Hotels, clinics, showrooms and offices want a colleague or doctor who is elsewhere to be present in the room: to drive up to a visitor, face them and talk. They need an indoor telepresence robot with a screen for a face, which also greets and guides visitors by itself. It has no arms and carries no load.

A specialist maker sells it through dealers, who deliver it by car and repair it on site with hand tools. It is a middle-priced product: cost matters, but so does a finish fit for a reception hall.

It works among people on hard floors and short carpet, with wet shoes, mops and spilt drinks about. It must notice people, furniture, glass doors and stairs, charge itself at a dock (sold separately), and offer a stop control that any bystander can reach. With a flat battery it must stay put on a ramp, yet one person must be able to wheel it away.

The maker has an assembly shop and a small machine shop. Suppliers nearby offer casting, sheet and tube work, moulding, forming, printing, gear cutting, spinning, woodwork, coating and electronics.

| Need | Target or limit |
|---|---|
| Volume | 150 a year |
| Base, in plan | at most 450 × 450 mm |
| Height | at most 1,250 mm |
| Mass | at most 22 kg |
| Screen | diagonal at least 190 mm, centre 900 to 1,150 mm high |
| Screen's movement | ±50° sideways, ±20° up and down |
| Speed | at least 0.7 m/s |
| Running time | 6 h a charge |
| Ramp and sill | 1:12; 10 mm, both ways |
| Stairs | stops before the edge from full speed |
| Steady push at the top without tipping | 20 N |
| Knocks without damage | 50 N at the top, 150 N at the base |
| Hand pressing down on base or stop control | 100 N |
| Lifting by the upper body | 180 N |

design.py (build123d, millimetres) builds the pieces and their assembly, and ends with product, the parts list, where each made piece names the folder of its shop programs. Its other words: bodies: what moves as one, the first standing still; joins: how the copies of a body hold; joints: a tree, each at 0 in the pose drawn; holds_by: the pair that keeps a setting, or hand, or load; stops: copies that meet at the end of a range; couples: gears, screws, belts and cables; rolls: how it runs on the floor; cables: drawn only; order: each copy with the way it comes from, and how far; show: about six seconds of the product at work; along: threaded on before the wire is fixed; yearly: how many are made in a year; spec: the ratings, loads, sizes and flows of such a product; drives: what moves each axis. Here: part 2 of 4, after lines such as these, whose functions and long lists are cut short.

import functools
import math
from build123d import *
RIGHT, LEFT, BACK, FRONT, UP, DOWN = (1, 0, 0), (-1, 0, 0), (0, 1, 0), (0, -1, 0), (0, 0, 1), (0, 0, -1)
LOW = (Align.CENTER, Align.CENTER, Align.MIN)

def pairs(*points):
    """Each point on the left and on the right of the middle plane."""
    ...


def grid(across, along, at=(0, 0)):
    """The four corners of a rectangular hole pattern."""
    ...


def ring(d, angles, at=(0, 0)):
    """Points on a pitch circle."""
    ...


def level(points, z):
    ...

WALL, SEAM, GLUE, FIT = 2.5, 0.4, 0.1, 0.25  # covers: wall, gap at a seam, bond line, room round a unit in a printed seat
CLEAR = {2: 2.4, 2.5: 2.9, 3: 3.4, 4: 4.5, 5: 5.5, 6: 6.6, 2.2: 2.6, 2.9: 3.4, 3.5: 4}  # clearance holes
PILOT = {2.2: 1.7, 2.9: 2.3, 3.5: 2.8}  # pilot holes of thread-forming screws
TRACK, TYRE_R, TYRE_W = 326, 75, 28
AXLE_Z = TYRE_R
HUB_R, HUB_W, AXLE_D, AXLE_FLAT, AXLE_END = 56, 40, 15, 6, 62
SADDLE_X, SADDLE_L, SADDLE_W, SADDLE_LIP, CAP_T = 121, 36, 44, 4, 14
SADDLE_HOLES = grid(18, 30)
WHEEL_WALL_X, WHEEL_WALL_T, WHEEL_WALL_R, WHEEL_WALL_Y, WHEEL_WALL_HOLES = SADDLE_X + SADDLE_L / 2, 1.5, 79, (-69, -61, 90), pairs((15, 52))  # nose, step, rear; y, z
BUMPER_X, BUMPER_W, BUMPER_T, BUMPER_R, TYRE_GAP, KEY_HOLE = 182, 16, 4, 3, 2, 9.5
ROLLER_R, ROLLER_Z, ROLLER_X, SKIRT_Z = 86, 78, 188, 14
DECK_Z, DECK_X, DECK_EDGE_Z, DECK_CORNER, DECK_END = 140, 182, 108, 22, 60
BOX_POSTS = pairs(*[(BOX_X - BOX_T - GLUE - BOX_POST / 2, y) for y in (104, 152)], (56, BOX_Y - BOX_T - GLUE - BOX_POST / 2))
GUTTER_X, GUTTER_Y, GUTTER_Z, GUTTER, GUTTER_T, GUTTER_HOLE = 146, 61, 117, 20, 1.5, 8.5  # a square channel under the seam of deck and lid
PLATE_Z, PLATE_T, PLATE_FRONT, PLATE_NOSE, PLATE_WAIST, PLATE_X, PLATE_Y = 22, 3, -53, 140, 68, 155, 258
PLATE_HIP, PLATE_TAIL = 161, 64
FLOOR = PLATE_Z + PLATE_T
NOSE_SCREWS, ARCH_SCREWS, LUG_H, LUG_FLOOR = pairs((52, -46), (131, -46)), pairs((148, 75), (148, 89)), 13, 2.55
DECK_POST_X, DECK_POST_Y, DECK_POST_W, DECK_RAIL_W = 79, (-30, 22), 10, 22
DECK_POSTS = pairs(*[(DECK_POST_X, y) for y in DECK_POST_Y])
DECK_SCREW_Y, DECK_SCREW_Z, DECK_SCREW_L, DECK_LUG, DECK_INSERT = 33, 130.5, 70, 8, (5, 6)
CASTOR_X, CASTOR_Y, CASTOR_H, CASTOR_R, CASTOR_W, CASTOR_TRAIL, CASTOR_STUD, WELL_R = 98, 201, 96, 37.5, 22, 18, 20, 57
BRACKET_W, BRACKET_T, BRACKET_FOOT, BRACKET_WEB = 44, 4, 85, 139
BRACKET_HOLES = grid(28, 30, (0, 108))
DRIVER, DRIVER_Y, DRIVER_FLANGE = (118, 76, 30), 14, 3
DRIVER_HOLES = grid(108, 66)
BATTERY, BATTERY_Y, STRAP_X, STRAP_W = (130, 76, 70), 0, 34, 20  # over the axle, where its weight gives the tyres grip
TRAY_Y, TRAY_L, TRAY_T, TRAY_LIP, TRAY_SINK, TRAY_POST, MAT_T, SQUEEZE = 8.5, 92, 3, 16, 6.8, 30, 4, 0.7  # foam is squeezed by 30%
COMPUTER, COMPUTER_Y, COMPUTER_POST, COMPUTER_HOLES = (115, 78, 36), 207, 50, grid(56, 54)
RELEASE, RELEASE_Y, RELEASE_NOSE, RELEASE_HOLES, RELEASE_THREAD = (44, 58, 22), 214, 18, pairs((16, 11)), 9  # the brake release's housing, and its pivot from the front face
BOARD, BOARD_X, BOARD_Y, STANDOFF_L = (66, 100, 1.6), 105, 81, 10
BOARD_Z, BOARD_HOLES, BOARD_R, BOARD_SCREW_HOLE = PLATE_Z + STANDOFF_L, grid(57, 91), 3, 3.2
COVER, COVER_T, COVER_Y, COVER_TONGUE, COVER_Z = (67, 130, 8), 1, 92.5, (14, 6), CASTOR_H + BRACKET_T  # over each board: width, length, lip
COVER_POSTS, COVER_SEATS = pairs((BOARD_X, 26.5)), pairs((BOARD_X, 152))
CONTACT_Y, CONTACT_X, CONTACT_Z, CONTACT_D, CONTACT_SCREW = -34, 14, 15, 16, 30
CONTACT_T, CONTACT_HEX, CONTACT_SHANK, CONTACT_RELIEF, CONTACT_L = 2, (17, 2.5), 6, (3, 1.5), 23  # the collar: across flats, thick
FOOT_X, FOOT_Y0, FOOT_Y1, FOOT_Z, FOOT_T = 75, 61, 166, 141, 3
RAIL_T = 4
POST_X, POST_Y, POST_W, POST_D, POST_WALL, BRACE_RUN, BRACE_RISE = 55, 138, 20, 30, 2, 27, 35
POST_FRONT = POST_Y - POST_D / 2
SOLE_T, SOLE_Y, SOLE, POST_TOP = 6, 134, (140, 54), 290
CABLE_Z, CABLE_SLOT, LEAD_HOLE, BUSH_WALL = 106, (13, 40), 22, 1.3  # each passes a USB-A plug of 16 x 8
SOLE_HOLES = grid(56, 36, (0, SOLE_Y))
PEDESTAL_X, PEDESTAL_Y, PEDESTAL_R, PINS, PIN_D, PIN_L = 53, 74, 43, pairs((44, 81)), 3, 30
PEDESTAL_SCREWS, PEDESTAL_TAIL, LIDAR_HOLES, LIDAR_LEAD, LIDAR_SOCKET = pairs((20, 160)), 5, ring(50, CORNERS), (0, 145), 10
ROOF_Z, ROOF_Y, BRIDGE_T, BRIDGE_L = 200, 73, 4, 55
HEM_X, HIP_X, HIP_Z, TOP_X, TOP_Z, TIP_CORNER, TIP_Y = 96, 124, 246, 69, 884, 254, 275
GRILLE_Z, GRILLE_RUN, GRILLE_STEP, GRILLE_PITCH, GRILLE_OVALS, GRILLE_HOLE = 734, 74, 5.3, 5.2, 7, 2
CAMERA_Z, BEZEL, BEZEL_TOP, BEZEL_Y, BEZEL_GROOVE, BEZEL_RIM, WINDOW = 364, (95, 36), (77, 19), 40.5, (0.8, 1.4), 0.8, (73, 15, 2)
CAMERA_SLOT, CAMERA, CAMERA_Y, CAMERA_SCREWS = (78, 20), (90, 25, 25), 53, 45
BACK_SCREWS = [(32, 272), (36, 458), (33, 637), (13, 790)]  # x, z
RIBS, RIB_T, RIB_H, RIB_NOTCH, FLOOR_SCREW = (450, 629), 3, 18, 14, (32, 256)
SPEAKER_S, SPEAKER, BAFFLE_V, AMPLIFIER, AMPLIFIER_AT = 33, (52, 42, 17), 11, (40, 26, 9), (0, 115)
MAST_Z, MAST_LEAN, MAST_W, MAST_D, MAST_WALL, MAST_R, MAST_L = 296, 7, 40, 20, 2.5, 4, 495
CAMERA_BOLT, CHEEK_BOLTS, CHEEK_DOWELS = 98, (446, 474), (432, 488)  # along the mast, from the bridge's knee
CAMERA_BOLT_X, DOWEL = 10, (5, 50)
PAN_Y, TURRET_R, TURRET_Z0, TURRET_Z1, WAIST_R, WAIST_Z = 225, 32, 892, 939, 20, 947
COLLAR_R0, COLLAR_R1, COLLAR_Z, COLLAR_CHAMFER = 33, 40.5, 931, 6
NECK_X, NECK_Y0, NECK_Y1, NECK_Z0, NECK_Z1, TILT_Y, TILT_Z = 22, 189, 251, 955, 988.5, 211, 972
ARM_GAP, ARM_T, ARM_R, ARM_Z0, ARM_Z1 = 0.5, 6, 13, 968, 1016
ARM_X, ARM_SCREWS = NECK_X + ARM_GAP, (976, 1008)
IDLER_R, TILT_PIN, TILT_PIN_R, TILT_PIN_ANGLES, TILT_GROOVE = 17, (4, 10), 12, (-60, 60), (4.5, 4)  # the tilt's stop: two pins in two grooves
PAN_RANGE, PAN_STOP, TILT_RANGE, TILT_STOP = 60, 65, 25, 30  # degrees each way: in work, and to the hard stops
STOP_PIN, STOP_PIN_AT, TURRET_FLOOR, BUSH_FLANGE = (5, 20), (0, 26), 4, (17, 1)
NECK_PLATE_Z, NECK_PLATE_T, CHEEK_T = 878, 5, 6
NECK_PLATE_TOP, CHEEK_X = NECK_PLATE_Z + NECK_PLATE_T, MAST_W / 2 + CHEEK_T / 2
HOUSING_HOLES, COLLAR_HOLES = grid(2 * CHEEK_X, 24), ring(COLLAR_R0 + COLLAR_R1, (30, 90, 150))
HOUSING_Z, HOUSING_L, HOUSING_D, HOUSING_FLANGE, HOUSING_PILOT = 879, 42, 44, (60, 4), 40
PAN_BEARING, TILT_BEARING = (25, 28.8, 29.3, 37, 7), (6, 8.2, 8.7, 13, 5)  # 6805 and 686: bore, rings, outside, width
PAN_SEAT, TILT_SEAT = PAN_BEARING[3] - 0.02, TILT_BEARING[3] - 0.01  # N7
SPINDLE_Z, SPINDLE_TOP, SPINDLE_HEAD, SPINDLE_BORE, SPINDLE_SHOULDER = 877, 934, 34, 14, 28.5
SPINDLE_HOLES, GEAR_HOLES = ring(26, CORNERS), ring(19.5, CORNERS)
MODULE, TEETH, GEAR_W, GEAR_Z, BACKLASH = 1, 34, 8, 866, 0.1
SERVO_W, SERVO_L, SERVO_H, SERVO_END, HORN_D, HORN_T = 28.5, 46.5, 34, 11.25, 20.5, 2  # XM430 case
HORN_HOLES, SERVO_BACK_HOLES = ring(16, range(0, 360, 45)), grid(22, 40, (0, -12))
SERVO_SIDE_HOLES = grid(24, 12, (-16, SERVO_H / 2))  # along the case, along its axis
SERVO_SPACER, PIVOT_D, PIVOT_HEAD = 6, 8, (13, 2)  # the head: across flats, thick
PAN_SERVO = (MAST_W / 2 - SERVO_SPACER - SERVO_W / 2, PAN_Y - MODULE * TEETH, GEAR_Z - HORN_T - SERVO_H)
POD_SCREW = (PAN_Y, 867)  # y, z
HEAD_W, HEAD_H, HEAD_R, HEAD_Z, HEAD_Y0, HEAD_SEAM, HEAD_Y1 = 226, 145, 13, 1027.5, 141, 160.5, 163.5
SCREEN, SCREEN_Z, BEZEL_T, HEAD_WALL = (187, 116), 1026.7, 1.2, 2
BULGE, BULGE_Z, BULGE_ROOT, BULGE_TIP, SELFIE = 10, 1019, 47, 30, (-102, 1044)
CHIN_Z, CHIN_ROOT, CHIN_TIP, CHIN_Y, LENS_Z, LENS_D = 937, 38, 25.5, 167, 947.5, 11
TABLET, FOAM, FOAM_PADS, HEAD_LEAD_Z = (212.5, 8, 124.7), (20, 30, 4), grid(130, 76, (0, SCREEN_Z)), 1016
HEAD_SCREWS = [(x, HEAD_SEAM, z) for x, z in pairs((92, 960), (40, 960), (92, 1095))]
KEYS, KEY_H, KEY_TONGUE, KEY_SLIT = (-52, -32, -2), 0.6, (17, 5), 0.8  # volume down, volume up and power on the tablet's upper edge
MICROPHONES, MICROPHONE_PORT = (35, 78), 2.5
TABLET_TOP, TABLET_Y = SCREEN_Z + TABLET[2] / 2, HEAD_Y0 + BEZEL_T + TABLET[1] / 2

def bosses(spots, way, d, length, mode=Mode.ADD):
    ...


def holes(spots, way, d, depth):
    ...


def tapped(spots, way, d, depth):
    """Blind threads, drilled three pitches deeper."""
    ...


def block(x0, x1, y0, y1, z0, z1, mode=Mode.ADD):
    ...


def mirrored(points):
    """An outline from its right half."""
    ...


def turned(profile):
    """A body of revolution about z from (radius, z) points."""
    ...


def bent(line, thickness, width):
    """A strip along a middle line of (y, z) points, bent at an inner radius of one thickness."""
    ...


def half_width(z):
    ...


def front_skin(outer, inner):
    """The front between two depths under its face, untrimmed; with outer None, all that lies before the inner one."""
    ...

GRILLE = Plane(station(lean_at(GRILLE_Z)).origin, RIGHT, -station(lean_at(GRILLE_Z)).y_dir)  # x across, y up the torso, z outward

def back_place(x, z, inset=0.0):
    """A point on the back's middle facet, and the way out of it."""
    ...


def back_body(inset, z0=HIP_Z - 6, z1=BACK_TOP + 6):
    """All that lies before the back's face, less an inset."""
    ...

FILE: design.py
# ---------------------------------------------------------------- neck and head covers

def make_collar():
    """The fixed half ring behind the turret."""
    with BuildPart() as p:
        with BuildSketch(Plane.XZ):
            Polygon((COLLAR_R0, NECK_PLATE_TOP), (COLLAR_R1, NECK_PLATE_TOP), (COLLAR_R1, COLLAR_Z - COLLAR_CHAMFER + 1), (COLLAR_R0 + 1, COLLAR_Z), (COLLAR_R0, COLLAR_Z), align=None)
        revolve(axis=Axis.Z, revolution_arc=180)
        holes(level(COLLAR_HOLES, NECK_PLATE_TOP), UP, PILOT[2.9], 11)
    return p.part


TILT_SERVO = Plane((-SERVO_H / 2, TILT_Y, TILT_Z), UP, RIGHT).location  # horn to the right, case to the rear


def make_turret():
    """The turning neck: a skirt over the pan bearings, a waist, and the tilt servo's case."""
    length, middle = NECK_Y1 - NECK_Y0, (NECK_Y0 + NECK_Y1) / 2
    servo_z, rib_t = TILT_Z - SERVO_W / 2 - FIT, 6
    free = PAN_STOP + math.degrees(math.asin((STOP_PIN[0] + rib_t) / 2 / STOP_PIN_AT[1]))
    swing = TILT_STOP - math.degrees((TILT_GROOVE[0] - TILT_PIN[0]) / 2 / TILT_PIN_R)
    with BuildPart() as p:
        with Locations((0, PAN_Y)):
            add(turned([(0, TURRET_Z0), (TURRET_R, TURRET_Z0), (TURRET_R, TURRET_Z1 - 1), (TURRET_R - 1.5, TURRET_Z1 + 1), (WAIST_R, WAIST_Z), (0, WAIST_Z)]))
        with BuildSketch(Plane.XY.offset(WAIST_Z - 1)):
            with Locations((0, PAN_Y - 1)):
                RectangleRounded(2 * WAIST_R - 2, 2 * WAIST_R, WAIST_R - 3)
        with BuildSketch(Plane.XY.offset(NECK_Z0)):
            with Locations((0, middle)):
                RectangleRounded(2 * NECK_X, length, 7)
        loft(ruled=True)
        extrude(p.faces().sort_by(Axis.Z)[-1], amount=NECK_Z1 - NECK_Z0)
        holes([(0, PAN_Y, TURRET_Z0)], UP, 2 * (TURRET_R - WALL), SPINDLE_TOP - 3 - TURRET_Z0)
        holes([(0, PAN_Y, TURRET_Z0)], UP, SPINDLE_HEAD + 2 * FIT, SPINDLE_TOP - TURRET_Z0)
        holes([(0, PAN_Y, SPINDLE_TOP + TURRET_FLOOR)], UP, 33, servo_z - SPINDLE_TOP - TURRET_FLOOR)
        holes([(0, PAN_Y, SPINDLE_TOP)], UP, SPINDLE_BORE, TURRET_FLOOR)
        holes([(0, PAN_Y, SPINDLE_TOP)], UP, BUSH_FLANGE[0] + 1, BUSH_FLANGE[1] + FIT)
        holes([(x, PAN_Y + y, SPINDLE_TOP) for x, y in SPINDLE_HOLES], UP, CLEAR[3], TURRET_FLOOR)
        with BuildSketch(Plane((0, PAN_Y, TURRET_Z0))):  # two ribs in the skirt meet the pan's stop pin
            with PolarLocations(0, 2, 90 - free, 2 * free, endpoint=True), Locations((STOP_PIN_AT[1] + 1, 0)):
                Rectangle(8, rib_t)
        extrude(amount=SPINDLE_TOP - 2 - TURRET_Z0)
        with BuildSketch(Plane((-NECK_X, TILT_Y, TILT_Z), BACK, RIGHT)):  # the idler arm covers these grooves; its pins meet their ends, which spares the servo's bearing
            for angle in TILT_PIN_ANGLES:
                SlotArc(Edge.make_circle(TILT_PIN_R, start_angle=angle - swing, end_angle=angle + swing), TILT_GROOVE[0])
        extrude(amount=TILT_GROOVE[1], mode=Mode.SUBTRACT)
        block(-SERVO_H / 2, NECK_X - WALL, NECK_Y0 + WALL + 1, TILT_Y + SERVO_L - SERVO_END + 0.75, servo_z, NECK_Z1, Mode.SUBTRACT)
        with BuildSketch(Plane.YZ):  # the way of the head's leads under the servo's nose
            Polygon((PAN_Y, 941), (210, 941), (205, 949.5), (NECK_Y0 + WALL + 1, 956), (NECK_Y0 + WALL + 1, 960), (PAN_Y, 960), align=None)
        extrude(amount=7, both=True, mode=Mode.SUBTRACT)
        holes([(SERVO_H / 2, TILT_Y, TILT_Z)], RIGHT, HORN_D + 1, 10)
        block(SERVO_H / 2, NECK_X - 0.8, TILT_Y - 4.5, TILT_Y + 4.5, TILT_Z, NECK_Z1, Mode.SUBTRACT)  # the horn's pilot passes here
        holes([(-NECK_X, TILT_Y, TILT_Z)], RIGHT, PIVOT_D + 0.2, 10)
        with BuildSketch(Plane((-SERVO_H / 2, TILT_Y, TILT_Z), UP, LEFT)):  # the servo's back shuts the pivot's head in
            RegularPolygon(PIVOT_HEAD[0] / 2 + 0.15, 6, major_radius=False)
        extrude(amount=PIVOT_HEAD[1], mode=Mode.SUBTRACT)
        seats = [(TILT_SERVO * Pos(x, y, SERVO_H / 2 - NECK_X)).position for x, y in SERVO_BACK_HOLES]
        holes(seats, RIGHT, CLEAR[2.5], 10)
        holes(seats, RIGHT, 5, 2.7)
    return p.part


NECK_LID_SCREWS = [(TILT_SERVO * Pos(SERVO_W / 2, y, z)).position for y, z in SERVO_SIDE_HOLES]


def make_neck_lid():
    """It is screwed to the servo's upper side; the head's leads rise through its slot."""
    with BuildPart() as p:
        with BuildSketch(Plane.XY.offset(NECK_Z1 + SEAM)):
            with Locations((0, (NECK_Y0 + NECK_Y1) / 2)):
                RectangleRounded(2 * NECK_X, NECK_Y1 - NECK_Y0, 7)
        extrude(amount=3.5)
        chamfer(p.edges().group_by(Axis.Z)[-1], 2)
        block(-14, 14, TILT_Y - 6, TILT_Y + 34, TILT_Z + SERVO_W / 2, NECK_Z1 + 1)
        block(-7, 7, NECK_Y0 - 1, TILT_Y - SERVO_END + 1, TILT_Z, NECK_Z1 + 5, Mode.SUBTRACT)
        holes(NECK_LID_SCREWS, UP, CLEAR[2.5], 10)
        holes([at + Vector(0, 0, 3) for at in NECK_LID_SCREWS], UP, 5, 10)
    return p.part


def chin_outline(inset):
    low, top = CHIN_Z + inset, HEAD_Z - HEAD_H / 2
    slope = (CHIN_ROOT - CHIN_TIP) / 2 / (top - CHIN_Z)
    return mirrored([(CHIN_TIP / 2 - 0.7 * inset, low), (CHIN_ROOT / 2 - inset + 4 * slope, top + 4)])


def head_outline(y, inset=0.0):
    """The frame with the bulge over the tablet's plug and the chin for the wide-angle camera."""
    edge, flare = -HEAD_W / 2 + inset, (BULGE_ROOT - BULGE_TIP) / 2 / BULGE
    root, tip = BULGE_ROOT / 2 + flare - inset / 2, BULGE_TIP / 2 - inset / 2
    with BuildSketch(Plane.XZ.offset(-y)) as s:
        with Locations((0, HEAD_Z)):
            RectangleRounded(HEAD_W - 2 * inset, HEAD_H - 2 * inset, HEAD_R - inset)
        Polygon((edge + 1, BULGE_Z - root), (edge + 1, BULGE_Z + root), (edge - BULGE, BULGE_Z + tip), (edge - BULGE, BULGE_Z - tip), align=None)
        Polygon(*chin_outline(inset), align=None)
    return s.sketch


def make_head_frame():
    glass = HEAD_Y0 + BEZEL_T
    with BuildPart() as p:
        extrude(head_outline(HEAD_Y0), amount=HEAD_SEAM - HEAD_Y0, dir=BACK)
        chamfer(p.edges().group_by(Axis.Y)[0], 0.6)
        extrude(head_outline(glass, HEAD_WALL), amount=HEAD_SEAM - glass, dir=BACK, mode=Mode.SUBTRACT)
        with BuildSketch(Plane.XZ.offset(-HEAD_Y0)):
            with Locations((0, SCREEN_Z)):
                RectangleRounded(*SCREEN, 3)
            with Locations(SELFIE):
                Circle(2.75)
            with Locations((0, LENS_Z)):
                Circle(LENS_D / 2 + FIT)
        extrude(amount=-BEZEL_T, mode=Mode.SUBTRACT)
        for side in (-1, 1):  # ribs that locate the tablet
            for step in (-45, 45):
                block(side * (TABLET[0] / 2 + SEAM), side * (HEAD_W / 2 - 1), glass, glass + 8, SCREEN_Z + step - 1, SCREEN_Z + step + 1)
                block(1.4 * step - 1, 1.4 * step + 1, glass, glass + 8, SCREEN_Z + side * (TABLET[2] / 2 + SEAM), HEAD_Z + side * (HEAD_H / 2 - 1))
        top, (length, width) = HEAD_Z + HEAD_H / 2, KEY_TONGUE
        with BuildSketch(Plane.XY.offset(top)):  # tongues in the rim press the tablet's keys
            with Locations(*[(x + length / 2 - width / 2, TABLET_Y) for x in KEYS]):
                with Locations((-KEY_SLIT / 2, 0)):
                    Rectangle(length + KEY_SLIT, width + 2 * KEY_SLIT)
                Rectangle(length, width, mode=Mode.SUBTRACT)
        extrude(amount=-HEAD_WALL, mode=Mode.SUBTRACT)
        bosses([(x, TABLET_Y, top - 1) for x in KEYS], DOWN, width - 1, top - 1 - TABLET_TOP - KEY_H - SEAM)
        for x in MICROPHONES:  # a duct from the rim to each microphone
            block(x - 3, x + 3, glass, TABLET_Y + 3, TABLET_TOP + SEAM, top - 1)
            holes([(x, TABLET_Y, top)], DOWN, MICROPHONE_PORT, top - TABLET_TOP)
        bosses(HEAD_SCREWS, FRONT, 6.6, HEAD_SEAM - glass)
        holes(HEAD_SCREWS, FRONT, PILOT[2.2], 10)
    return p.part


def make_head_back():
    pad = HEAD_Y0 + BEZEL_T + TABLET[1] + SQUEEZE * FOAM[2]
    with BuildPart() as p:
        extrude(head_outline(HEAD_SEAM), amount=HEAD_Y1 - HEAD_SEAM, dir=BACK)
        with BuildSketch(Plane.XZ.offset(-HEAD_Y1)):
            Polygon(*chin_outline(0), align=None)
        extrude(amount=CHIN_Y - HEAD_Y1, dir=BACK)
        for x, z in FOAM_PADS:  # seats of the foam pads
            block(x - FOAM[0] / 2, x + FOAM[0] / 2, pad, HEAD_SEAM, z - FOAM[1] / 2, z + FOAM[1] / 2)
        with BuildSketch(Plane.XZ.offset(-HEAD_SEAM)):
            with Locations((0, HEAD_LEAD_Z)):
                RectangleRounded(18, 20, 5)
        extrude(amount=-5, mode=Mode.SUBTRACT)
        holes(HEAD_SCREWS, BACK, CLEAR[2.2], 5)
        holes([(x, HEAD_SEAM, z) for z in ARM_SCREWS for x, in pairs((ARM_X + ARM_T / 2,))], BACK, CLEAR[3], 5)
    return p.part


# ---------------------------------------------------------------- chassis

def around(points, x, y):
    """A hole pattern set down at a place."""
    return [(x + u, y + v) for u, v in points]


SADDLE_SCREWS = [q for x, in pairs((SADDLE_X,)) for q in around(SADDLE_HOLES, x, 0)]
BRACKET_SCREWS = [q for x, in pairs((CASTOR_X,)) for q in around(BRACKET_HOLES, x, 0)]
STANDOFFS = [q for x, in pairs((BOARD_X,)) for q in around(BOARD_HOLES, x, BOARD_Y)]
TRAY_POSTS, COMPUTER_POSTS, RELEASE_SCREWS = around(DRIVER_HOLES, 0, DRIVER_Y), around(COMPUTER_HOLES, 0, COMPUTER_Y), around(RELEASE_HOLES, 0, RELEASE_Y)
CONTACTS, CONTACT_SCREWS = pairs((CONTACT_X, CONTACT_Y)), pairs((CONTACT_SCREW, CONTACT_Y))
CHASSIS_THREADS = TRAY_POSTS + COVER_POSTS + CONTACT_SCREWS  # M3
STANDOFF_D, CLINCH_D, PLAIN_HOLES = 4.2, 5.4, ARCH_SCREWS + BOX_POSTS + DECK_POSTS


def castor_wells():
    with Locations(*pairs((CASTOR_X, CASTOR_Y))):
        Circle(WELL_R, mode=Mode.SUBTRACT)


def make_chassis_plate():
    """It is closed under boards, driver and battery; air comes in by the castors' wells."""
    notch = BRACKET_WEB - 1.5 * BRACKET_T - 0.5
    with BuildPart() as p:
        with BuildSketch() as s:
            Polygon(*mirrored([(PLATE_NOSE, PLATE_FRONT), (PLATE_NOSE, PLATE_WAIST), (PLATE_X, PLATE_WAIST), (PLATE_X, PLATE_HIP), (PLATE_TAIL, PLATE_HIP), (PLATE_TAIL, PLATE_Y)]), align=None)
            castor_wells()
            with Locations(*pairs((CASTOR_X, notch))):  # the brackets' webs rise here
                Rectangle(BRACKET_W + 4, WELL_R, align=(Align.CENTER, Align.MIN), mode=Mode.SUBTRACT)
            fillet([v for v in s.vertices() if abs(v.Y - CASTOR_Y) > 1], 3)
        extrude(amount=PLATE_T)
        for d, spots in ((CLEAR[6], SADDLE_SCREWS + SOLE_HOLES), (CLEAR[3.5], PLAIN_HOLES), (CLEAR[3], COMPUTER_POSTS),
                         (11, CONTACTS), (CLEAR[4], BRACKET_SCREWS + RELEASE_SCREWS), (STANDOFF_D, STANDOFFS), (CLINCH_D, NOSE_SCREWS), (3, CHASSIS_THREADS)):
            holes(level(spots, 0), UP, d, PLATE_T)
    return p.part


SADDLE_H, SADDLE_THREAD, SADDLE_R, CAP_R = AXLE_Z - FLOOR + SADDLE_LIP, 15, 3, 4
SADDLE_SIDE_HOLES, SADDLE_SIDE_THREAD = [(SADDLE_L / 2, y, z - FLOOR) for y, z in WHEEL_WALL_HOLES], 8


def make_axle_saddle():
    with BuildPart() as p:
        with BuildSketch():
            RectangleRounded(SADDLE_L, SADDLE_W, SADDLE_R)
        extrude(amount=SADDLE_H)
        holes([(-SADDLE_L / 2, 0, AXLE_Z - FLOOR)], RIGHT, AXLE_D, SADDLE_L)
        tapped(level(SADDLE_HOLES, 0), UP, 6, SADDLE_THREAD)
        tapped(level(SADDLE_HOLES, SADDLE_H), DOWN, 6, SADDLE_THREAD)
        tapped(SADDLE_SIDE_HOLES, LEFT, 3, SADDLE_SIDE_THREAD)
    return p.part


def make_axle_cap():
    """Four screws press it on the axle's flat, which takes the motor's torque."""
    with BuildPart() as p:
        with BuildSketch():
            RectangleRounded(SADDLE_L, SADDLE_W, CAP_R)
        extrude(amount=CAP_T)
        holes(level(SADDLE_HOLES, 0), UP, CLEAR[6], CAP_T)
    return p.part


CAP_Z = AXLE_Z + AXLE_FLAT
BUMPER_Z = CAP_Z + CAP_T


def make_bumper_bar():
    """The roller shell lies against its front edge, which leads a knock into the axle saddles"""
    front = -math.sqrt((ROLLER_R - WALL) ** 2 - (BUMPER_Z + BUMPER_T - ROLLER_Z) ** 2)
    tread, relief = -math.sqrt(TYRE_R ** 2 - (BUMPER_Z - AXLE_Z) ** 2), TYRE_W / 2 + TYRE_GAP
    inner, outer, back = SADDLE_X - SADDLE_L / 2, SADDLE_X + SADDLE_L / 2, front + BUMPER_W
    with BuildPart() as p:
        with BuildSketch() as plan:
            Polygon(*mirrored([(BUMPER_X, front), (BUMPER_X, back), (outer, back), (outer, SADDLE_W / 2), (inner, SADDLE_W / 2), (inner, back)]), align=None)
            fillet([v for v in plan.vertices() if abs(v.X) < BUMPER_X or v.Y < back - 1], BUMPER_R)
            with Locations(*pairs((TRACK / 2, tread + TYRE_W / 2))):
                Circle(relief, mode=Mode.SUBTRACT)
        extrude(amount=BUMPER_T)
        holes(level(SADDLE_SCREWS, 0), UP, CLEAR[6], BUMPER_T)
        holes(level(NOSE_SCREWS[2:], 0), UP, KEY_HOLE, BUMPER_T)  # a key reaches the screws beneath
    return p.part


def make_wheel_wall():
    """It shuts a wheel off from the boards, from the chassis to the deck; it steps round the bumper bar and under the gutter."""
    (nose, step, rear), foot, bar, top, notch = WHEEL_WALL_Y, FLOOR + FIT, BUMPER_Z - 1, GUTTER_Z - 1, GUTTER_Y - GUTTER / 2 - 1
    with BuildPart() as p:
        with BuildSketch(Plane.YZ) as s:
            with Locations((0, ROLLER_Z)):
                Circle(WHEEL_WALL_R)
            Rectangle(rear, top, align=(Align.MIN, Align.MIN))
            Polygon((nose, foot), (rear, foot), (rear, top), (notch, top), (notch, 2 * ROLLER_R), (step, 2 * ROLLER_R), (step, bar), (nose, bar), align=None, mode=Mode.INTERSECT)
            fillet(s.vertices(), 2)
        extrude(amount=WHEEL_WALL_T)
        holes([(0, 0, AXLE_Z)], RIGHT, AXLE_D + 1, WHEEL_WALL_T)
        holes([(0, y, z) for y, z in WHEEL_WALL_HOLES], RIGHT, CLEAR[3], WHEEL_WALL_T)
    return p.part


BRACKET_LINE = [(BRACKET_FOOT, PLATE_Z - BRACKET_T / 2), (BRACKET_WEB, PLATE_Z - BRACKET_T / 2), (BRACKET_WEB, CASTOR_H + BRACKET_T / 2), (CASTOR_Y + 20, CASTOR_H + BRACKET_T / 2)]
BRACKET_THREADS = {4: level(BRACKET_HOLES, PLATE_Z), 3: pairs((BOARD_X - CASTOR_X, COVER_SEATS[0][1], COVER_Z))}


def make_castor_bracket():
    """Its foot bears up against the chassis; its top carries the rear of a board's cover, on either side of the robot."""
    with BuildPart() as p:
        add(bent(BRACKET_LINE, BRACKET_T, BRACKET_W))
        fillet([e for e in p.edges().filter_by(Axis.Z) if e.center().Y in (BRACKET_LINE[0][0], BRACKET_LINE[-1][0])], 4)
        for d, spots in BRACKET_THREADS.items():
            holes(spots, DOWN, d, BRACKET_T)
        holes([(0, CASTOR_Y, CASTOR_H)], UP, 10.5, BRACKET_T)
    return p.part


def channel_line(width, height, thickness):
    """The middle line of a U, from its outside sizes."""
    half = (width - thickness) / 2
    return [(-half, height), (-half, thickness / 2), (half, thickness / 2), (half, height)]


TRAY_LINE, TRAY_HOLES = channel_line(BATTERY[0] + 1 + 2 * TRAY_T, TRAY_LIP, TRAY_T), [(y - TRAY_Y, x) for x, y in TRAY_POSTS]


def make_battery_tray():
    """It bridges the motor driver on four posts, and its screws lie flush under the mat; x runs to the robot's rear."""
    with BuildPart() as p:
        add(bent(TRAY_LINE, TRAY_T, TRAY_L))
        fillet(p.edges().filter_by(Axis.Y).group_by(Axis.Z)[-1], 4)
        with Locations(*level(TRAY_HOLES, TRAY_T)):
            CounterSinkHole(CLEAR[3] / 2, TRAY_SINK / 2, TRAY_T, 90)
        with BuildSketch():
            with Locations(*[(BATTERY_Y + BATTERY[1] / 2 + 1.25 - TRAY_Y, x) for x, in pairs((STRAP_X,))]):
                SlotOverall(STRAP_W + 4, 3.5, rotation=90)
        extrude(amount=TRAY_T, mode=Mode.SUBTRACT)
    return p.part


def make_battery_mat():
    with BuildPart() as p:
        with BuildSketch():
            RectangleRounded(BATTERY[0] - 8, BATTERY[1] - 8, 4)
        extrude(amount=MAT_T)
    return p.part


COVER_LINE = channel_line(COVER[0], COVER[2], COVER_T)


def make_board_cover():
    """A roof over a board, whose lips lead drips past its ends; x runs to the robot's rear."""
    with BuildPart() as p:
        add(bent(COVER_LINE, COVER_T, COVER[1]))
        fillet(p.edges().filter_by(Axis.Y).group_by(Axis.Z)[-1], 2)
        with BuildSketch():
            with Locations((-COVER[1] / 2, 0)):
                RectangleRounded(2 * COVER_TONGUE[1], COVER_TONGUE[0], 3)
        extrude(amount=COVER_T)
        holes([(y - COVER_Y, 0, 0) for _, y in (COVER_POSTS[0], COVER_SEATS[0])], UP, CLEAR[3], COVER_T)
    return p.part


INSULATOR_TOP = FLOOR + 2
CONTACT_COLLAR, CONTACT_SHOULDER = CONTACT_T + CONTACT_HEX[1], INSULATOR_TOP - CONTACT_Z


def make_contact_block():
    """It keeps the charge contacts off the steel plate, and its hexagon pockets keep them from turning."""
    low = CONTACT_Z + CONTACT_T
    with BuildPart() as p:
        with BuildSketch(Plane.XY.offset(low)):
            with Locations((0, CONTACT_Y)):
                SlotOverall(2 * CONTACT_SCREW + 16, CONTACT_D + 8)
        extrude(amount=PLATE_Z - low)
        bosses(level(CONTACTS, PLATE_Z), UP, 10, INSULATOR_TOP - PLATE_Z)
        with BuildSketch(Plane.XY.offset(low)):
            with Locations(*CONTACTS):
                RegularPolygon(CONTACT_HEX[0] / 2 + FIT, 6, major_radius=False)
        extrude(amount=CONTACT_HEX[1], mode=Mode.SUBTRACT)
        holes(level(CONTACTS, low), UP, CONTACT_SHANK + 2 * FIT, 20)
        holes(level(CONTACT_SCREWS, low), UP, CLEAR[3], 20)
        holes(level(CONTACT_SCREWS, low), UP, 6.5, 2)
    return p.part


CONTACT_BUTTON = [(CONTACT_D / 2 - 1, 0), (CONTACT_D / 2, 1), (CONTACT_D / 2, CONTACT_T)]
CONTACT_STUD = [(1.5, CONTACT_L), (2, CONTACT_L - 0.5), (2, CONTACT_SHOULDER), (CONTACT_SHANK / 2, CONTACT_SHOULDER), (CONTACT_SHANK / 2, CONTACT_COLLAR)]


def make_charge_contact():
    """A button with an M4 stud, turned from hexagon bar; the dock's springs press on it from below.
    The first nut draws a washer on the shank's shoulder, and the terminal lies between that nut and a second: no plastic is in the clamp."""
    with BuildPart() as p:
        add(turned([(0, 0), *CONTACT_BUTTON, *CONTACT_STUD[::-1], (0, CONTACT_L)]))
        with BuildSketch(Plane.XY.offset(CONTACT_T)):
            RegularPolygon(CONTACT_HEX[0] / 2, 6, major_radius=False)
        extrude(amount=CONTACT_HEX[1])
        with Locations((0, 0, CONTACT_SHOULDER)):
            add(make_sleeve(CONTACT_RELIEF[0], CONTACT_SHANK, CONTACT_RELIEF[1]), mode=Mode.SUBTRACT)
    return p.part


DECK_RAIL_Z, DECK_LUG_Z = DECK_Z - 2 * WALL - GLUE, DECK_SCREW_Z - 5.5
DECK_LUGS = (DECK_SCREW_Y - DECK_SCREW_L, DECK_POST_Y[1] - DECK_LUG / 2)  # their front faces

def make_deck_post():
    """Two legs and a beam that carries a deck rail. One long screw from the rear, reached with the lid off, pins the rail's rear lug and draws in its front one."""
    half, (front, rear) = DECK_POST_W / 2, DECK_LUGS
    with BuildPart() as p:
        bosses([(0, y, FLOOR) for y in DECK_POST_Y], UP, DECK_POST_W - 0.5, DECK_LUG_Z - 4 - FLOOR)
        block(-half, half, DECK_POST_Y[0] - half, DECK_SCREW_Y, DECK_LUG_Z - 5, DECK_RAIL_Z)
        block(-half, half, front, front + DECK_LUG, DECK_LUG_Z - 0.5, DECK_RAIL_Z, Mode.SUBTRACT)
        block(-half, half, rear - 0.5, rear + DECK_LUG + 0.5, DECK_LUG_Z - 0.5, DECK_RAIL_Z, Mode.SUBTRACT)
        holes([(0, DECK_SCREW_Y, DECK_SCREW_Z)], FRONT, CLEAR[4], DECK_SCREW_L)
        holes([(0, y, FLOOR) for y in DECK_POST_Y], UP, PILOT[3.5], 14)
    return p.part


def make_deck_rail():
    """Bonded under the deck."""
    front, half = DECK_LUGS[0], DECK_POST_W / 2 + 0.5
    with BuildPart() as p:
        block(-DECK_RAIL_W / 2, DECK_RAIL_W / 2, front, DECK_END - 10, DECK_RAIL_Z, DECK_RAIL_Z + WALL)
        for y in DECK_LUGS:
            block(-half, half, y, y + DECK_LUG, DECK_LUG_Z, DECK_RAIL_Z)
        chamfer(p.edges().group_by(Axis.Z)[0], 0.8)
        holes([(0, DECK_SCREW_Y, DECK_SCREW_Z)], FRONT, CLEAR[4], DECK_SCREW_L)
        holes([(0, front, DECK_SCREW_Z)], BACK, *DECK_INSERT)
    return p.part


def bare_board():
    with BuildPart() as p:
        with BuildSketch():
            RectangleRounded(*BOARD[:2], BOARD_R)
        extrude(amount=BOARD[2])
        holes(level(BOARD_HOLES, 0), UP, BOARD_SCREW_HOLE, BOARD[2])
    return p.part


def make_power_board():
    """Main fuse, stop relay with its precharge, charge diodes and three step-down converters."""
    return bare_board()


def make_controller_board():
    """Microcontroller with the buses of driver and servos, and the inputs of sonars, drop sensors and dock receiver."""
    return bare_board()


# ---------------------------------------------------------------- stand: a MIG-welded steel frame

TUBE_R, POST_Z = 3, FLOOR + SOLE_T
BRACE_L = math.hypot(BRACE_RUN, BRACE_RISE)
BRACE_ENDS, BRACE_DEPTH = (-BRACE_RUN ** 2 / BRACE_L, BRACE_RISE ** 2 / BRACE_L), BRACE_RUN * BRACE_RISE / BRACE_L
MAST_UP = Vector(0, math.sin(math.radians(MAST_LEAN)), math.cos(math.radians(MAST_LEAN)))
BRIDGE_KNEE = Vector(0, POST_FRONT - BRIDGE_T / 2, MAST_Z)
BRIDGE_TIP = BRIDGE_KNEE + MAST_UP * (BRIDGE_L + 4)
BRIDGE_LINE = [(ROOF_Y, ROOF_Z + BRIDGE_T / 2), (BRIDGE_KNEE.Y, ROOF_Z + BRIDGE_T / 2), (BRIDGE_KNEE.Y, MAST_Z), (BRIDGE_TIP.Y, BRIDGE_TIP.Z)]
MAST = Plane(BRIDGE_KNEE + MAST_UP * 4 - MAST_UP.cross(Vector(RIGHT)) * (BRIDGE_T + MAST_D) / 2, RIGHT, MAST_UP)  # z along the mast, y to the rear


def on_mast(x, y, along):
    return MAST.from_local_coords((x, y, along))


def along_mast(z):
    return (z - MAST.origin.Z) / MAST_UP.Z


def make_sole_plate():
    with BuildPart() as p:
        with BuildSketch() as s:
            with Locations((0, SOLE_Y)):
                Rectangle(*SOLE)
            castor_wells()
            fillet(s.vertices(), 4)
        extrude(amount=SOLE_T)
        holes(level(SOLE_HOLES, 0), UP, 6, SOLE_T)
    return p.part


def make_upright():
    """The harness enters under the lid and rises inside."""
    with BuildPart() as p:
        with BuildSketch():
            RectangleRounded(POST_W, POST_D, TUBE_R)
            RectangleRounded(POST_W - 2 * POST_WALL, POST_D - 2 * POST_WALL, TUBE_R - POST_WALL, mode=Mode.SUBTRACT)
        extrude(amount=POST_TOP - POST_Z)
        with BuildSketch(Plane.XZ.offset(POST_D / 2)):
            with Locations((0, CABLE_Z - POST_Z)):
                SlotOverall(*CABLE_SLOT[::-1], rotation=90)
        extrude(amount=-2 * POST_WALL, mode=Mode.SUBTRACT)
    return p.part


def make_brace():
    """A mitred piece of square tube: the gusset before each upright."""
    with BuildPart() as p:
        with BuildSketch(Plane.YZ):
            RectangleRounded(POST_W, POST_W, TUBE_R)
            RectangleRounded(POST_W - 2 * POST_WALL, POST_W - 2 * POST_WALL, TUBE_R - POST_WALL, mode=Mode.SUBTRACT)
        extrude(amount=BRACE_L, both=True)
        with BuildSketch():
            Polygon((BRACE_ENDS[0], POST_W / 2), (0, POST_W / 2 - BRACE_DEPTH), (BRACE_ENDS[1], POST_W / 2), (0, POST_W), align=None)
        extrude(amount=POST_W, both=True, mode=Mode.INTERSECT)
    return p.part


def make_foot_plate():
    with BuildPart() as p:
        with BuildSketch():
            with Locations((0, (FOOT_Y0 + FOOT_Y1) / 2)):
                RectangleRounded(2 * FOOT_X, FOOT_Y1 - FOOT_Y0, 3)
            with Locations(*pairs((POST_X, POST_Y))):
                RectangleRounded(POST_W + 0.4, POST_D + 0.4, TUBE_R, mode=Mode.SUBTRACT)
        extrude(amount=FOOT_T)
        holes(level(PEDESTAL_SCREWS, 0), UP, 4, FOOT_T)
        holes([(*LIDAR_LEAD, 0)], UP, LEAD_HOLE, FOOT_T)
    return p.part


def make_lid_rail():
    """A fork round the uprights; the edge of the lid's slot slides between it and the foot plate"""
    front, rear, side = GUTTER_Y + GUTTER / 2 + GLUE, POST_Y + POST_D / 2 + GLUE, POST_X + POST_W / 2 + GLUE
    with BuildPart() as p:
        with BuildSketch() as s:
            Polygon(*mirrored([(side, rear), (side, front), (FOOT_X + 1, front), (FOOT_X + 1, FOOT_Y1)]), align=None)
            fillet(s.vertices(), 2)
        extrude(amount=RAIL_T)
    return p.part


GUTTER_HOLES = pairs((DECK_POST_X, -GUTTER / 2, DECK_SCREW_Z - GUTTER_Z))


def make_gutter():
    """It underlaps the seam of deck and lid, and empties into the wheel wells; the deck's screws and their key pass it above the water"""
    with BuildPart() as p:
        with BuildSketch(Plane.YZ):
            Rectangle(GUTTER, GUTTER, align=LOW[1:])
            with Locations((0, GUTTER_T)):
                Rectangle(GUTTER - 2 * GUTTER_T, GUTTER, align=LOW[1:], mode=Mode.SUBTRACT)
        extrude(amount=GUTTER_X, both=True)
        holes(GUTTER_HOLES, BACK, GUTTER_HOLE, GUTTER)
    return p.part


FLOOR_SEATS, BACK_POSTS = (pairs((x, POST_FRONT, z)) for x, z in (FLOOR_SCREW, BACK_SCREWS[0]))


def make_bridge():
    """It joins the uprights and roofs the lidar. The mast stands on its roof and lies against its tongue, which closes a triangle"""
    half = POST_X + POST_W / 2 - 6
    with BuildPart() as p:
        add(bent(BRIDGE_LINE, BRIDGE_T, 2 * half))
        with BuildSketch(Plane(MAST.origin, RIGHT, -MAST.y_dir)):
            for side in (-1, 1):
                Polygon((side * half, 12), (side * MAST_W / 2, BRIDGE_L + 5), (side * 2 * half, BRIDGE_L + 5), align=None)
        extrude(amount=-30, mode=Mode.SUBTRACT)
        holes(FLOOR_SEATS, FRONT, CLEAR[3.5], BRIDGE_T)
        holes(BACK_POSTS, FRONT, 3, BRIDGE_T)
        holes(level(PINS, ROOF_Z), UP, PIN_D, BRIDGE_T)
    return p.part


MAST_FOOT, DOWEL_SEAT, DOWEL_HOLE = along_mast(ROOF_Z + BRIDGE_T), DOWEL[0] - 0.02, DOWEL[0] + 0.1
RIB_BOLTS = [along_mast(z + 13) for z in RIBS]
MAST_THREADS = [(pairs((CAMERA_BOLT_X, -MAST_D / 2, CAMERA_BOLT)), BACK),
                *[([(side * MAST_W / 2, 0, s) for s in (*RIB_BOLTS, *CHEEK_BOLTS)], (-side, 0, 0)) for side in (-1, 1)]]  # M5: places, way in
MAST_DOWELS = [(-MAST_W / 2, 0, s) for s in CHEEK_DOWELS]


def make_mast():
    """Rectangular tube. Its tapped holes place camera and ribs, two dowels the neck; the welding jig holds it by their seats"""
    with BuildPart() as p:
        with BuildSketch(Plane.XY.offset(MAST_L)):
            RectangleRounded(MAST_W, MAST_D, MAST_R)
            RectangleRounded(MAST_W - 2 * MAST_WALL, MAST_D - 2 * MAST_WALL, MAST_R - MAST_WALL, mode=Mode.SUBTRACT)
        extrude(amount=MAST_FOOT - MAST_D - MAST_L)
        split(bisect_by=Plane.XY.rotated((MAST_LEAN, 0, 0)).offset(MAST_FOOT * MAST_UP.Z))
        for spots, way in MAST_THREADS:
            holes(spots, way, 5, MAST_WALL)
        holes(MAST_DOWELS, RIGHT, DOWEL_SEAT, MAST_W)
    return p.part


# ---------------------------------------------------------------- inside the torso

CAMERA_T = 2
CAMERA_KNEE = on_mast(0, -(MAST_D + CAMERA_T) / 2, CAMERA_BOLT - 15)
CAMERA_TIP = CAMERA_KNEE + MAST_UP * 25
CAMERA_LEG = CAMERA_Y + CAMERA[1] + CAMERA_T / 2
CAMERA_LINE = [(CAMERA_LEG, CAMERA_Z - 8), (CAMERA_LEG, CAMERA_KNEE.Z), (CAMERA_KNEE.Y, CAMERA_KNEE.Z), (CAMERA_TIP.Y, CAMERA_TIP.Z)]
CAMERA_BOLTS = [on_mast(x, -MAST_D / 2 - CAMERA_T, CAMERA_BOLT) for x in (-CAMERA_BOLT_X, CAMERA_BOLT_X)]
CAMERA_SEATS = pairs((CAMERA_SCREWS / 2, CAMERA_LEG + CAMERA_T / 2, CAMERA_Z))


def make_camera_bracket():
    with BuildPart() as p:
        add(bent(CAMERA_LINE, CAMERA_T, CAMERA_SCREWS + 14))
        holes(CAMERA_BOLTS, MAST.y_dir, CLEAR[5], CAMERA_T)
        holes(CAMERA_SEATS, FRONT, CLEAR[3], CAMERA_T)
    return p.part


def former(z):
    """A plate across the torso with a flange that is bonded to the front."""
    half = half_width(z + RIB_H) - 5
    with BuildPart() as flange:
        block(-half, half, 0, 250, z, z + RIB_H)
        add(front_skin(WALL + GLUE, 2 * WALL + GLUE), mode=Mode.INTERSECT)
    with BuildPart() as p:
        block(-half - 1, half + 1, 20, 250, z + 0.2, z + RIB_T)
        add(back_body(WALL + SEAM), mode=Mode.INTERSECT)
        add(front_skin(None, WALL + 1.5), mode=Mode.SUBTRACT)
        add(flange.part)
    return p.part


def make_torso_floor():
    """Two bosses butt against the bridge, and are screwed to it from behind."""
    z, side = HIP_Z + 1, POST_X + POST_W / 2 + 1
    with BuildPart() as p:
        add(former(z))
        block(-side, side, POST_FRONT - BRIDGE_T - SEAM, 250, z - 1, z + RIB_H, Mode.SUBTRACT)
        block(-MAST_W / 2 - 1, MAST_W / 2 + 1, on_mast(0, 0, along_mast(z)).Y - MAST_D / 2 - 1, 250, z - 1, z + RIB_H, Mode.SUBTRACT)
        for x, y, seat in FLOOR_SEATS:
            block(x - 5, x + 5, y - BRIDGE_T - 16, y - BRIDGE_T, z + 1, seat + 5)
        holes(FLOOR_SEATS, FRONT, PILOT[3.5], BRIDGE_T + 12)
    return p.part


LUG_T = 4


def rib_way(z):
    """Where the harness passes a rib, on the right: in a notch that is open to the rear."""
    return 49, on_mast(0, 0, along_mast(z)).Y - 9


def rib(index):
    z, bolt = RIBS[index], RIB_BOLTS[index]
    with BuildPart() as p:
        add(former(z))
        with Locations(MAST):
            with Locations((0, 0, bolt - 2)):
                Box(MAST_W + 2 * LUG_T, MAST_D - 2, 19)
            with Locations((0, 30 - MAST_D / 2 - 0.5, bolt)):
                Box(MAST_W + FIT, 60, 60, mode=Mode.SUBTRACT)
        holes([on_mast(-MAST_W, 0, bolt)], RIGHT, CLEAR[5], 2 * MAST_W)
        with BuildSketch(Plane.XY.offset(z)):
            with Locations(*pairs(rib_way(z))), Locations((0, 30)):
                SlotCenterToCenter(60, RIB_NOTCH, rotation=90)
        extrude(amount=RIB_T, mode=Mode.SUBTRACT)
        for x, height in pairs(BACK_SCREWS[index + 1]):
            at, out = back_place(x, height, WALL)
            bosses([at], -out, 8, 12)
            block(x - 2, x + 2, at.Y - 11, at.Y - 2, z + 1, height - 2)
            holes([at], -out, PILOT[3.5], 12)
    return p.part


def make_lower_rib():
    with BuildPart() as p:
        add(rib(0))
        with BuildSketch(Plane.XY.offset(RIBS[0])):
            with Locations((0, rib_way(RIBS[0])[1] - 31)):
                SlotOverall(70, 32)
        extrude(amount=RIB_T, mode=Mode.SUBTRACT)
    return p.part


AMPLIFIER_Z = RIBS[1] + RIB_T + 4
AMPLIFIER_SCREWS = around(pairs((AMPLIFIER[0] / 2 - 3.5, 0)), *AMPLIFIER_AT)


def make_upper_rib():
    with BuildPart() as p:
        add(rib(1))
        bosses(level(AMPLIFIER_SCREWS, AMPLIFIER_Z), DOWN, 7, 5)
        holes(level(AMPLIFIER_SCREWS, AMPLIFIER_Z), DOWN, PILOT[2.9], 10)
    return p.part


SPEAKER_Z = -BAFFLE_V - WALL
SPEAKER_SCREWS = [q for s in (-SPEAKER_S, SPEAKER_S) for q in grid(SPEAKER[1], SPEAKER[1], (0, s))]


def make_speaker_baffle():
    """Its rim is bonded round the grille."""
    width = 2 * GRILLE_OVALS * GRILLE_STEP + 11
    seats = [GRILLE.from_local_coords((x, y, SPEAKER_Z)) for x, y in SPEAKER_SCREWS]
    with BuildPart() as p:
        with BuildSketch(GRILLE):
            SlotOverall(GRILLE_RUN + width + 2 * WALL, width + 2 * WALL, rotation=90)
        extrude(amount=SPEAKER_Z)
        with BuildSketch(GRILLE):
            SlotOverall(GRILLE_RUN + width, width, rotation=90)
        extrude(amount=-BAFFLE_V, mode=Mode.SUBTRACT)
        add(front_skin(None, WALL + GLUE), mode=Mode.SUBTRACT)
        bosses(seats, GRILLE.z_dir, 6.5, 8)
        holes(seats, GRILLE.z_dir, PILOT[2.9], 8)
        holes([GRILLE.from_local_coords((0, s, SPEAKER_Z)) for s in (-SPEAKER_S, SPEAKER_S)], GRILLE.z_dir, SPEAKER[0] - 7, WALL)
    return p.part


# ---------------------------------------------------------------- pan and tilt drives

PAN_SERVO_HOLES = around(SERVO_SIDE_HOLES, *PAN_SERVO[1:])
CHEEK_MAST_HOLES, CHEEK_DOWEL_HOLES = ([tuple(on_mast(0, 0, s))[1:] for s in row] for row in (CHEEK_BOLTS, CHEEK_DOWELS))
CHEEK_THREADS, CHEEK_THREAD = [(CHEEK_T / 2, PAN_Y + y, NECK_PLATE_Z) for x, y in HOUSING_HOLES if x > 0], 9


def make_neck_cheek():
    with BuildPart() as p:
        with BuildSketch(Plane.YZ) as s:
            Polygon((154, 723), (171, 721), (181, 790), (186, 816), (203, 846), (244, 860), (244, NECK_PLATE_Z), (186, NECK_PLATE_Z), (157, 858), align=None)
            fillet(s.vertices(), 3)
        extrude(amount=CHEEK_T)
        for d, spots in ((CLEAR[5], CHEEK_MAST_HOLES), (CLEAR[2.5], PAN_SERVO_HOLES), (DOWEL_HOLE, CHEEK_DOWEL_HOLES), (3, [POD_SCREW])):
            holes([(0, y, z) for y, z in spots], RIGHT, d, CHEEK_T)
        tapped(CHEEK_THREADS, DOWN, 3, CHEEK_THREAD)
    return p.part


def make_servo_spacer():
    with BuildPart() as p:
        with BuildSketch():
            with Locations(tuple(sum(c) / 4 for c in zip(*SERVO_SIDE_HOLES))):
                RectangleRounded(34, 22, 3)
        extrude(amount=SERVO_SPACER)
        holes(level(SERVO_SIDE_HOLES, 0), UP, CLEAR[2.5], SERVO_SPACER)
    return p.part


def make_neck_plate():
    with BuildPart() as p:
        with BuildSketch():
            Circle(COLLAR_R1 + 1)
            Circle(HOUSING_PILOT / 2 + 0.15, mode=Mode.SUBTRACT)
        extrude(amount=NECK_PLATE_T)
        holes(level(HOUSING_HOLES + COLLAR_HOLES, 0), UP, CLEAR[3], NECK_PLATE_T)
        holes([(*STOP_PIN_AT, 0)], UP, STOP_PIN[0] + 0.5, NECK_PLATE_T)
    return p.part


LEAD_IN, HOUSING_LAND, IDLER_LAND, STOP_PIN_SEAT = 0.5, 34, 11, STOP_PIN[0] - 0.02
HOUSING_SEAT = NECK_PLATE_TOP - HOUSING_Z
HOUSING_OUTSIDE = [(HOUSING_PILOT / 2 - 0.3, 0), (HOUSING_PILOT / 2, 0.3), (HOUSING_PILOT / 2, HOUSING_SEAT), (HOUSING_FLANGE[0] / 2, HOUSING_SEAT),
                   (HOUSING_FLANGE[0] / 2, HOUSING_SEAT + HOUSING_FLANGE[1]), (HOUSING_D / 2, HOUSING_SEAT + HOUSING_FLANGE[1]),
                   (HOUSING_D / 2, HOUSING_L - LEAD_IN), (HOUSING_D / 2 - LEAD_IN, HOUSING_L)]
HOUSING_SEAT_LINE = [(PAN_SEAT / 2 + LEAD_IN, 0), (PAN_SEAT / 2, LEAD_IN), (PAN_SEAT / 2, PAN_BEARING[4]), (HOUSING_LAND / 2, PAN_BEARING[4])]


def make_bearing_housing():
    """Seats for two 6805 bearings, against a land between them. The stop pin is pressed through the flange, and clocks it on the neck plate."""
    with BuildPart() as p:
        add(turned([*HOUSING_OUTSIDE, *[(r, HOUSING_L - z) for r, z in HOUSING_SEAT_LINE], *reversed(HOUSING_SEAT_LINE)]))
        holes(level(HOUSING_HOLES, HOUSING_SEAT), UP, CLEAR[3], HOUSING_FLANGE[1])
        holes([(*STOP_PIN_AT, HOUSING_SEAT)], UP, STOP_PIN_SEAT, HOUSING_FLANGE[1])
    return p.part


SPINDLE_L, SPINDLE_SEAT = SPINDLE_TOP - SPINDLE_Z, HOUSING_Z + HOUSING_L - SPINDLE_Z
SPINDLE_OUTSIDE = [(PAN_BEARING[0] / 2 - LEAD_IN, 0), (PAN_BEARING[0] / 2, LEAD_IN), (PAN_BEARING[0] / 2, SPINDLE_SEAT), (SPINDLE_SHOULDER / 2, SPINDLE_SEAT),
                   (SPINDLE_SHOULDER / 2, SPINDLE_SEAT + 1.5), (SPINDLE_HEAD / 2, SPINDLE_SEAT + 1.5), (SPINDLE_HEAD / 2, SPINDLE_L - LEAD_IN), (SPINDLE_HEAD / 2 - LEAD_IN, SPINDLE_L)]
SPINDLE_THREADS = {2.5: 10, 3: 7}  # depth at the gear's end and at the head


def make_pan_spindle():
    with BuildPart() as p:
        add(turned([*SPINDLE_OUTSIDE, (SPINDLE_BORE / 2, SPINDLE_L), (SPINDLE_BORE / 2, 0)]))
        tapped(level(GEAR_HOLES, 0), UP, 2.5, SPINDLE_THREADS[2.5])
        tapped(level(SPINDLE_HOLES, SPINDLE_L), DOWN, 3, SPINDLE_THREADS[3])
    return p.part


def gear_outline():
    """Involute teeth of 20 degrees; the first points along x."""
    pitch = MODULE * TEETH / 2
    base, root, tip = pitch * math.cos(math.radians(20)), pitch - 1.25 * MODULE, pitch + MODULE

    def flank(r):
        roll = math.acos(min(base / r, 1))
        return math.degrees((math.pi * MODULE / 2 - BACKLASH) / (2 * pitch) + math.tan(math.radians(20)) - math.radians(20) - math.tan(roll) + roll)

    with BuildSketch() as s:
        with BuildLine():
            for k in range(TEETH):
                middle, step = 360 * k / TEETH, 360 / TEETH
                rise, fall = ([ring(2 * r, [middle + side * flank(r)])[0] for r in (root, pitch, tip)] for side in (-1, 1))
                ThreePointArc(*rise)
                Line(rise[2], fall[2])
                ThreePointArc(*fall)
                Line(fall[0], ring(2 * root, [middle + step - flank(root)])[0])
        make_face()
    return s.sketch


END_FLOAT = 0.2  # of the spindle, so that its screws never load the balls
GEAR_HUB, GEAR_SOCKET, HORN_PILOT, HORN_FIT = HOUSING_Z - GEAR_Z - END_FLOAT, PAN_BEARING[0] + 0.05, (8, 2), 2.1


def make_spindle_gear():
    """Its hub is piloted on the spindle's end and shuts the bearings in."""
    with BuildPart() as p:
        extrude(gear_outline(), amount=GEAR_W)
        bosses([(0, 0, GEAR_W)], UP, SPINDLE_SHOULDER, GEAR_HUB - GEAR_W)
        holes([(0, 0, SPINDLE_Z - GEAR_Z)], UP, GEAR_SOCKET, GEAR_HUB)
        holes([(0, 0, 0)], UP, SPINDLE_BORE, GEAR_HUB)
        holes(level(GEAR_HOLES, 0), UP, CLEAR[2.5], GEAR_HUB)
    return p.part


def make_servo_gear():
    """Brass, greased. It is piloted on the horn; eight screws clamp it, and key it in their close holes."""
    with BuildPart() as p:
        extrude(gear_outline(), amount=GEAR_W)
        holes([(0, 0, 0)], UP, HORN_PILOT[0], GEAR_W)
        holes(level(HORN_HOLES, 0), UP, HORN_FIT, GEAR_W)
    return p.part


ARM_BOSS, ARM_REACH, ARM_THREAD, ARM_SINK = ARM_X - SERVO_H / 2 - HORN_T, TILT_Y - HEAD_Y1, 9, (4.2, 1.5)
ARM_THREADS = [(-ARM_REACH, z - TILT_Z, ARM_T / 2) for z in ARM_SCREWS]
TILT_PINS, TILT_PIN_SEAT = ring(2 * TILT_PIN_R, TILT_PIN_ANGLES), TILT_PIN[0] - 0.01


def arm_outline(hub_r):
    """An arm of the yoke about the tilt axis: x to the rear, y up."""
    low, top = ARM_Z0 - TILT_Z, ARM_Z1 - TILT_Z
    with BuildSketch() as s:
        with BuildLine():
            hub = CenterArc((0, 0), hub_r, -100, 150)
            Polyline(hub @ 1, (8 - ARM_REACH, top), (-ARM_REACH, top), (-ARM_REACH, low), hub @ 0)
        make_face()
        fillet([v for v in s.vertices() if v.X < -hub_r], 2)
    return s.sketch


def make_drive_arm():
    """Its boss reaches through the neck's wall to the servo's horn."""
    with BuildPart() as p:
        extrude(arm_outline(ARM_R), amount=ARM_T)
        bosses([(0, 0, 0)], DOWN, HORN_D, ARM_BOSS)
        holes([(0, 0, -ARM_BOSS)], UP, HORN_PILOT[0], HORN_PILOT[1] + 1)
        holes(level(HORN_HOLES, ARM_T), DOWN, CLEAR[2], ARM_T + ARM_BOSS)
        holes(level(HORN_HOLES, ARM_T), DOWN, *ARM_SINK)
        tapped(ARM_THREADS, RIGHT, 3, ARM_THREAD)
    return p.part


def make_idler_arm():
    """A seat for a 686 bearing, from the outside, and two for the stop pins."""
    with BuildPart() as p:
        extrude(arm_outline(IDLER_R), amount=ARM_T)
        holes(level(TILT_PINS, 0), UP, TILT_PIN_SEAT, ARM_T)
        holes([(0, 0, 0)], UP, IDLER_LAND, ARM_T)
        holes([(0, 0, 0)], UP, TILT_SEAT, TILT_BEARING[4])
        Cone(TILT_SEAT / 2 + LEAD_IN, TILT_SEAT / 2, LEAD_IN, align=LOW, mode=Mode.SUBTRACT)
        tapped(ARM_THREADS, RIGHT, 3, ARM_THREAD)
    return p.part


PIVOT_L, JOURNAL_R = ARM_X + ARM_T - SERVO_H / 2, TILT_BEARING[0] / 2
PIVOT_OUTSIDE = [(JOURNAL_R - 0.3, PIVOT_L), (JOURNAL_R, PIVOT_L - 0.3), (JOURNAL_R, PIVOT_L - TILT_BEARING[4]), (PIVOT_D / 2, PIVOT_L - TILT_BEARING[4]), (PIVOT_D / 2, PIVOT_HEAD[1])]


def make_tilt_pivot():
    """Turned from hexagon bar; it goes through the turret's wall from inside, and is tapped for the bearing's screw."""
    with BuildPart() as p:
        with BuildSketch():
            RegularPolygon(PIVOT_HEAD[0] / 2, 6, major_radius=False)
        extrude(amount=PIVOT_HEAD[1])
        add(turned([*PIVOT_OUTSIDE, (0, PIVOT_HEAD[1]), (0, PIVOT_L)]))
        holes([(0, 0, 0)], UP, 3, PIVOT_L)
    return p.part


def make_foam_pad():
    with BuildPart() as p:
        with BuildSketch():
            RectangleRounded(*FOAM[:2], 3)
        extrude(amount=FOAM[2])
    return p.part


# ---------------------------------------------------------------- bought units

def make_hub_stator():
    """Axle, wound stator and spring-applied brake of a hub motor, about z, which points outward; the flat faces +y. Lead and release cable enter by the axle's end."""
    r, side = AXLE_D / 2 - 0.01, HUB_W / 2
    with BuildPart() as p:
        add(turned([(0, -AXLE_END), (r - 1, -AXLE_END), (r, 1 - AXLE_END), (r, -11), (14, -11), (14, -2), (19, -2), (19, -14.7), (29, -14.7), (29, -13), (HUB_R - 8, -13),
                    (HUB_R - 8, 13), (30, 13), (30, 2), (14, 2), (14, 11), (r, 11), (r, side - 3), (0, side - 3)]))
        block(-r, r, AXLE_FLAT, AXLE_D, -AXLE_END, -side - 2, Mode.SUBTRACT)
    return p.part


def make_hub_rotor():
    """Magnet ring and side covers, with a sealed ball bearing in each."""
    r, side, gap = AXLE_D / 2 + 0.04, HUB_W / 2, HUB_R - 7.5
    with BuildPart() as p:
        add(turned([(r, -side), (20, -side), (24, 2 - side), (HUB_R - 2, 2 - side), (HUB_R, 4 - side), (HUB_R, side - 4), (HUB_R - 2, side - 2), (24, side - 2), (20, side), (0, side),
                    (0, side - 2.5), (r, side - 2.5), (r, 11.1), (18, 11.1), (18, 15), (gap, 15), (gap, -15), (18, -15), (18, -11.1), (r, -11.1)]))
    return p.part


def make_tyre():
    with BuildPart() as p:
        with BuildSketch(Plane.XZ):
            with BuildLine():
                crown = CenterArc((TYRE_R - TYRE_W / 2, 0), TYRE_W / 2, -90, 180)
                Polyline(crown @ 1, (HUB_R, TYRE_W / 2), (HUB_R, -TYRE_W / 2), crown @ 0)
            make_face()
        revolve(axis=Axis.Z)
    return p.part


def make_castor_stem():
    return turned([(0, CASTOR_H - 15), (9, CASTOR_H - 15), (9, CASTOR_H - 12.05), (5, CASTOR_H - 12.05), (5, CASTOR_H - 5.95), (18, CASTOR_H - 5.95), (18, CASTOR_H - 2),
                   (16, CASTOR_H), (5, CASTOR_H), (5, CASTOR_H + CASTOR_STUD), (0, CASTOR_H + CASTOR_STUD)])


def make_castor_fork():
    top, half = CASTOR_H - 6, CASTOR_W / 2
    with BuildPart() as p:
        with BuildSketch(Plane.YZ):
            Polygon((-14, top - 2), (-14, top - 14), (CASTOR_TRAIL - 8, CASTOR_R - 7), (CASTOR_TRAIL + 8, CASTOR_R - 7), (CASTOR_TRAIL + 8, CASTOR_R + 7), (17, top - 2), align=None)
        extrude(amount=half + 2.5, both=True)
        block(-half - 0.3, half + 0.3, -30, 40, 0, top, Mode.SUBTRACT)
        add(turned([(5.05, top - 6), (22, top - 6), (22, top), (5.05, top)]))
        bosses([(-half - 4, CASTOR_TRAIL, CASTOR_R)], RIGHT, 8, CASTOR_W + 8)
    return p.part


def make_castor_wheel():
    with BuildPart() as p:
        Cylinder(CASTOR_R, CASTOR_W)
        fillet(p.edges().filter_by(GeomType.CIRCLE), 6)
        Hole(4.05)
    return p.part
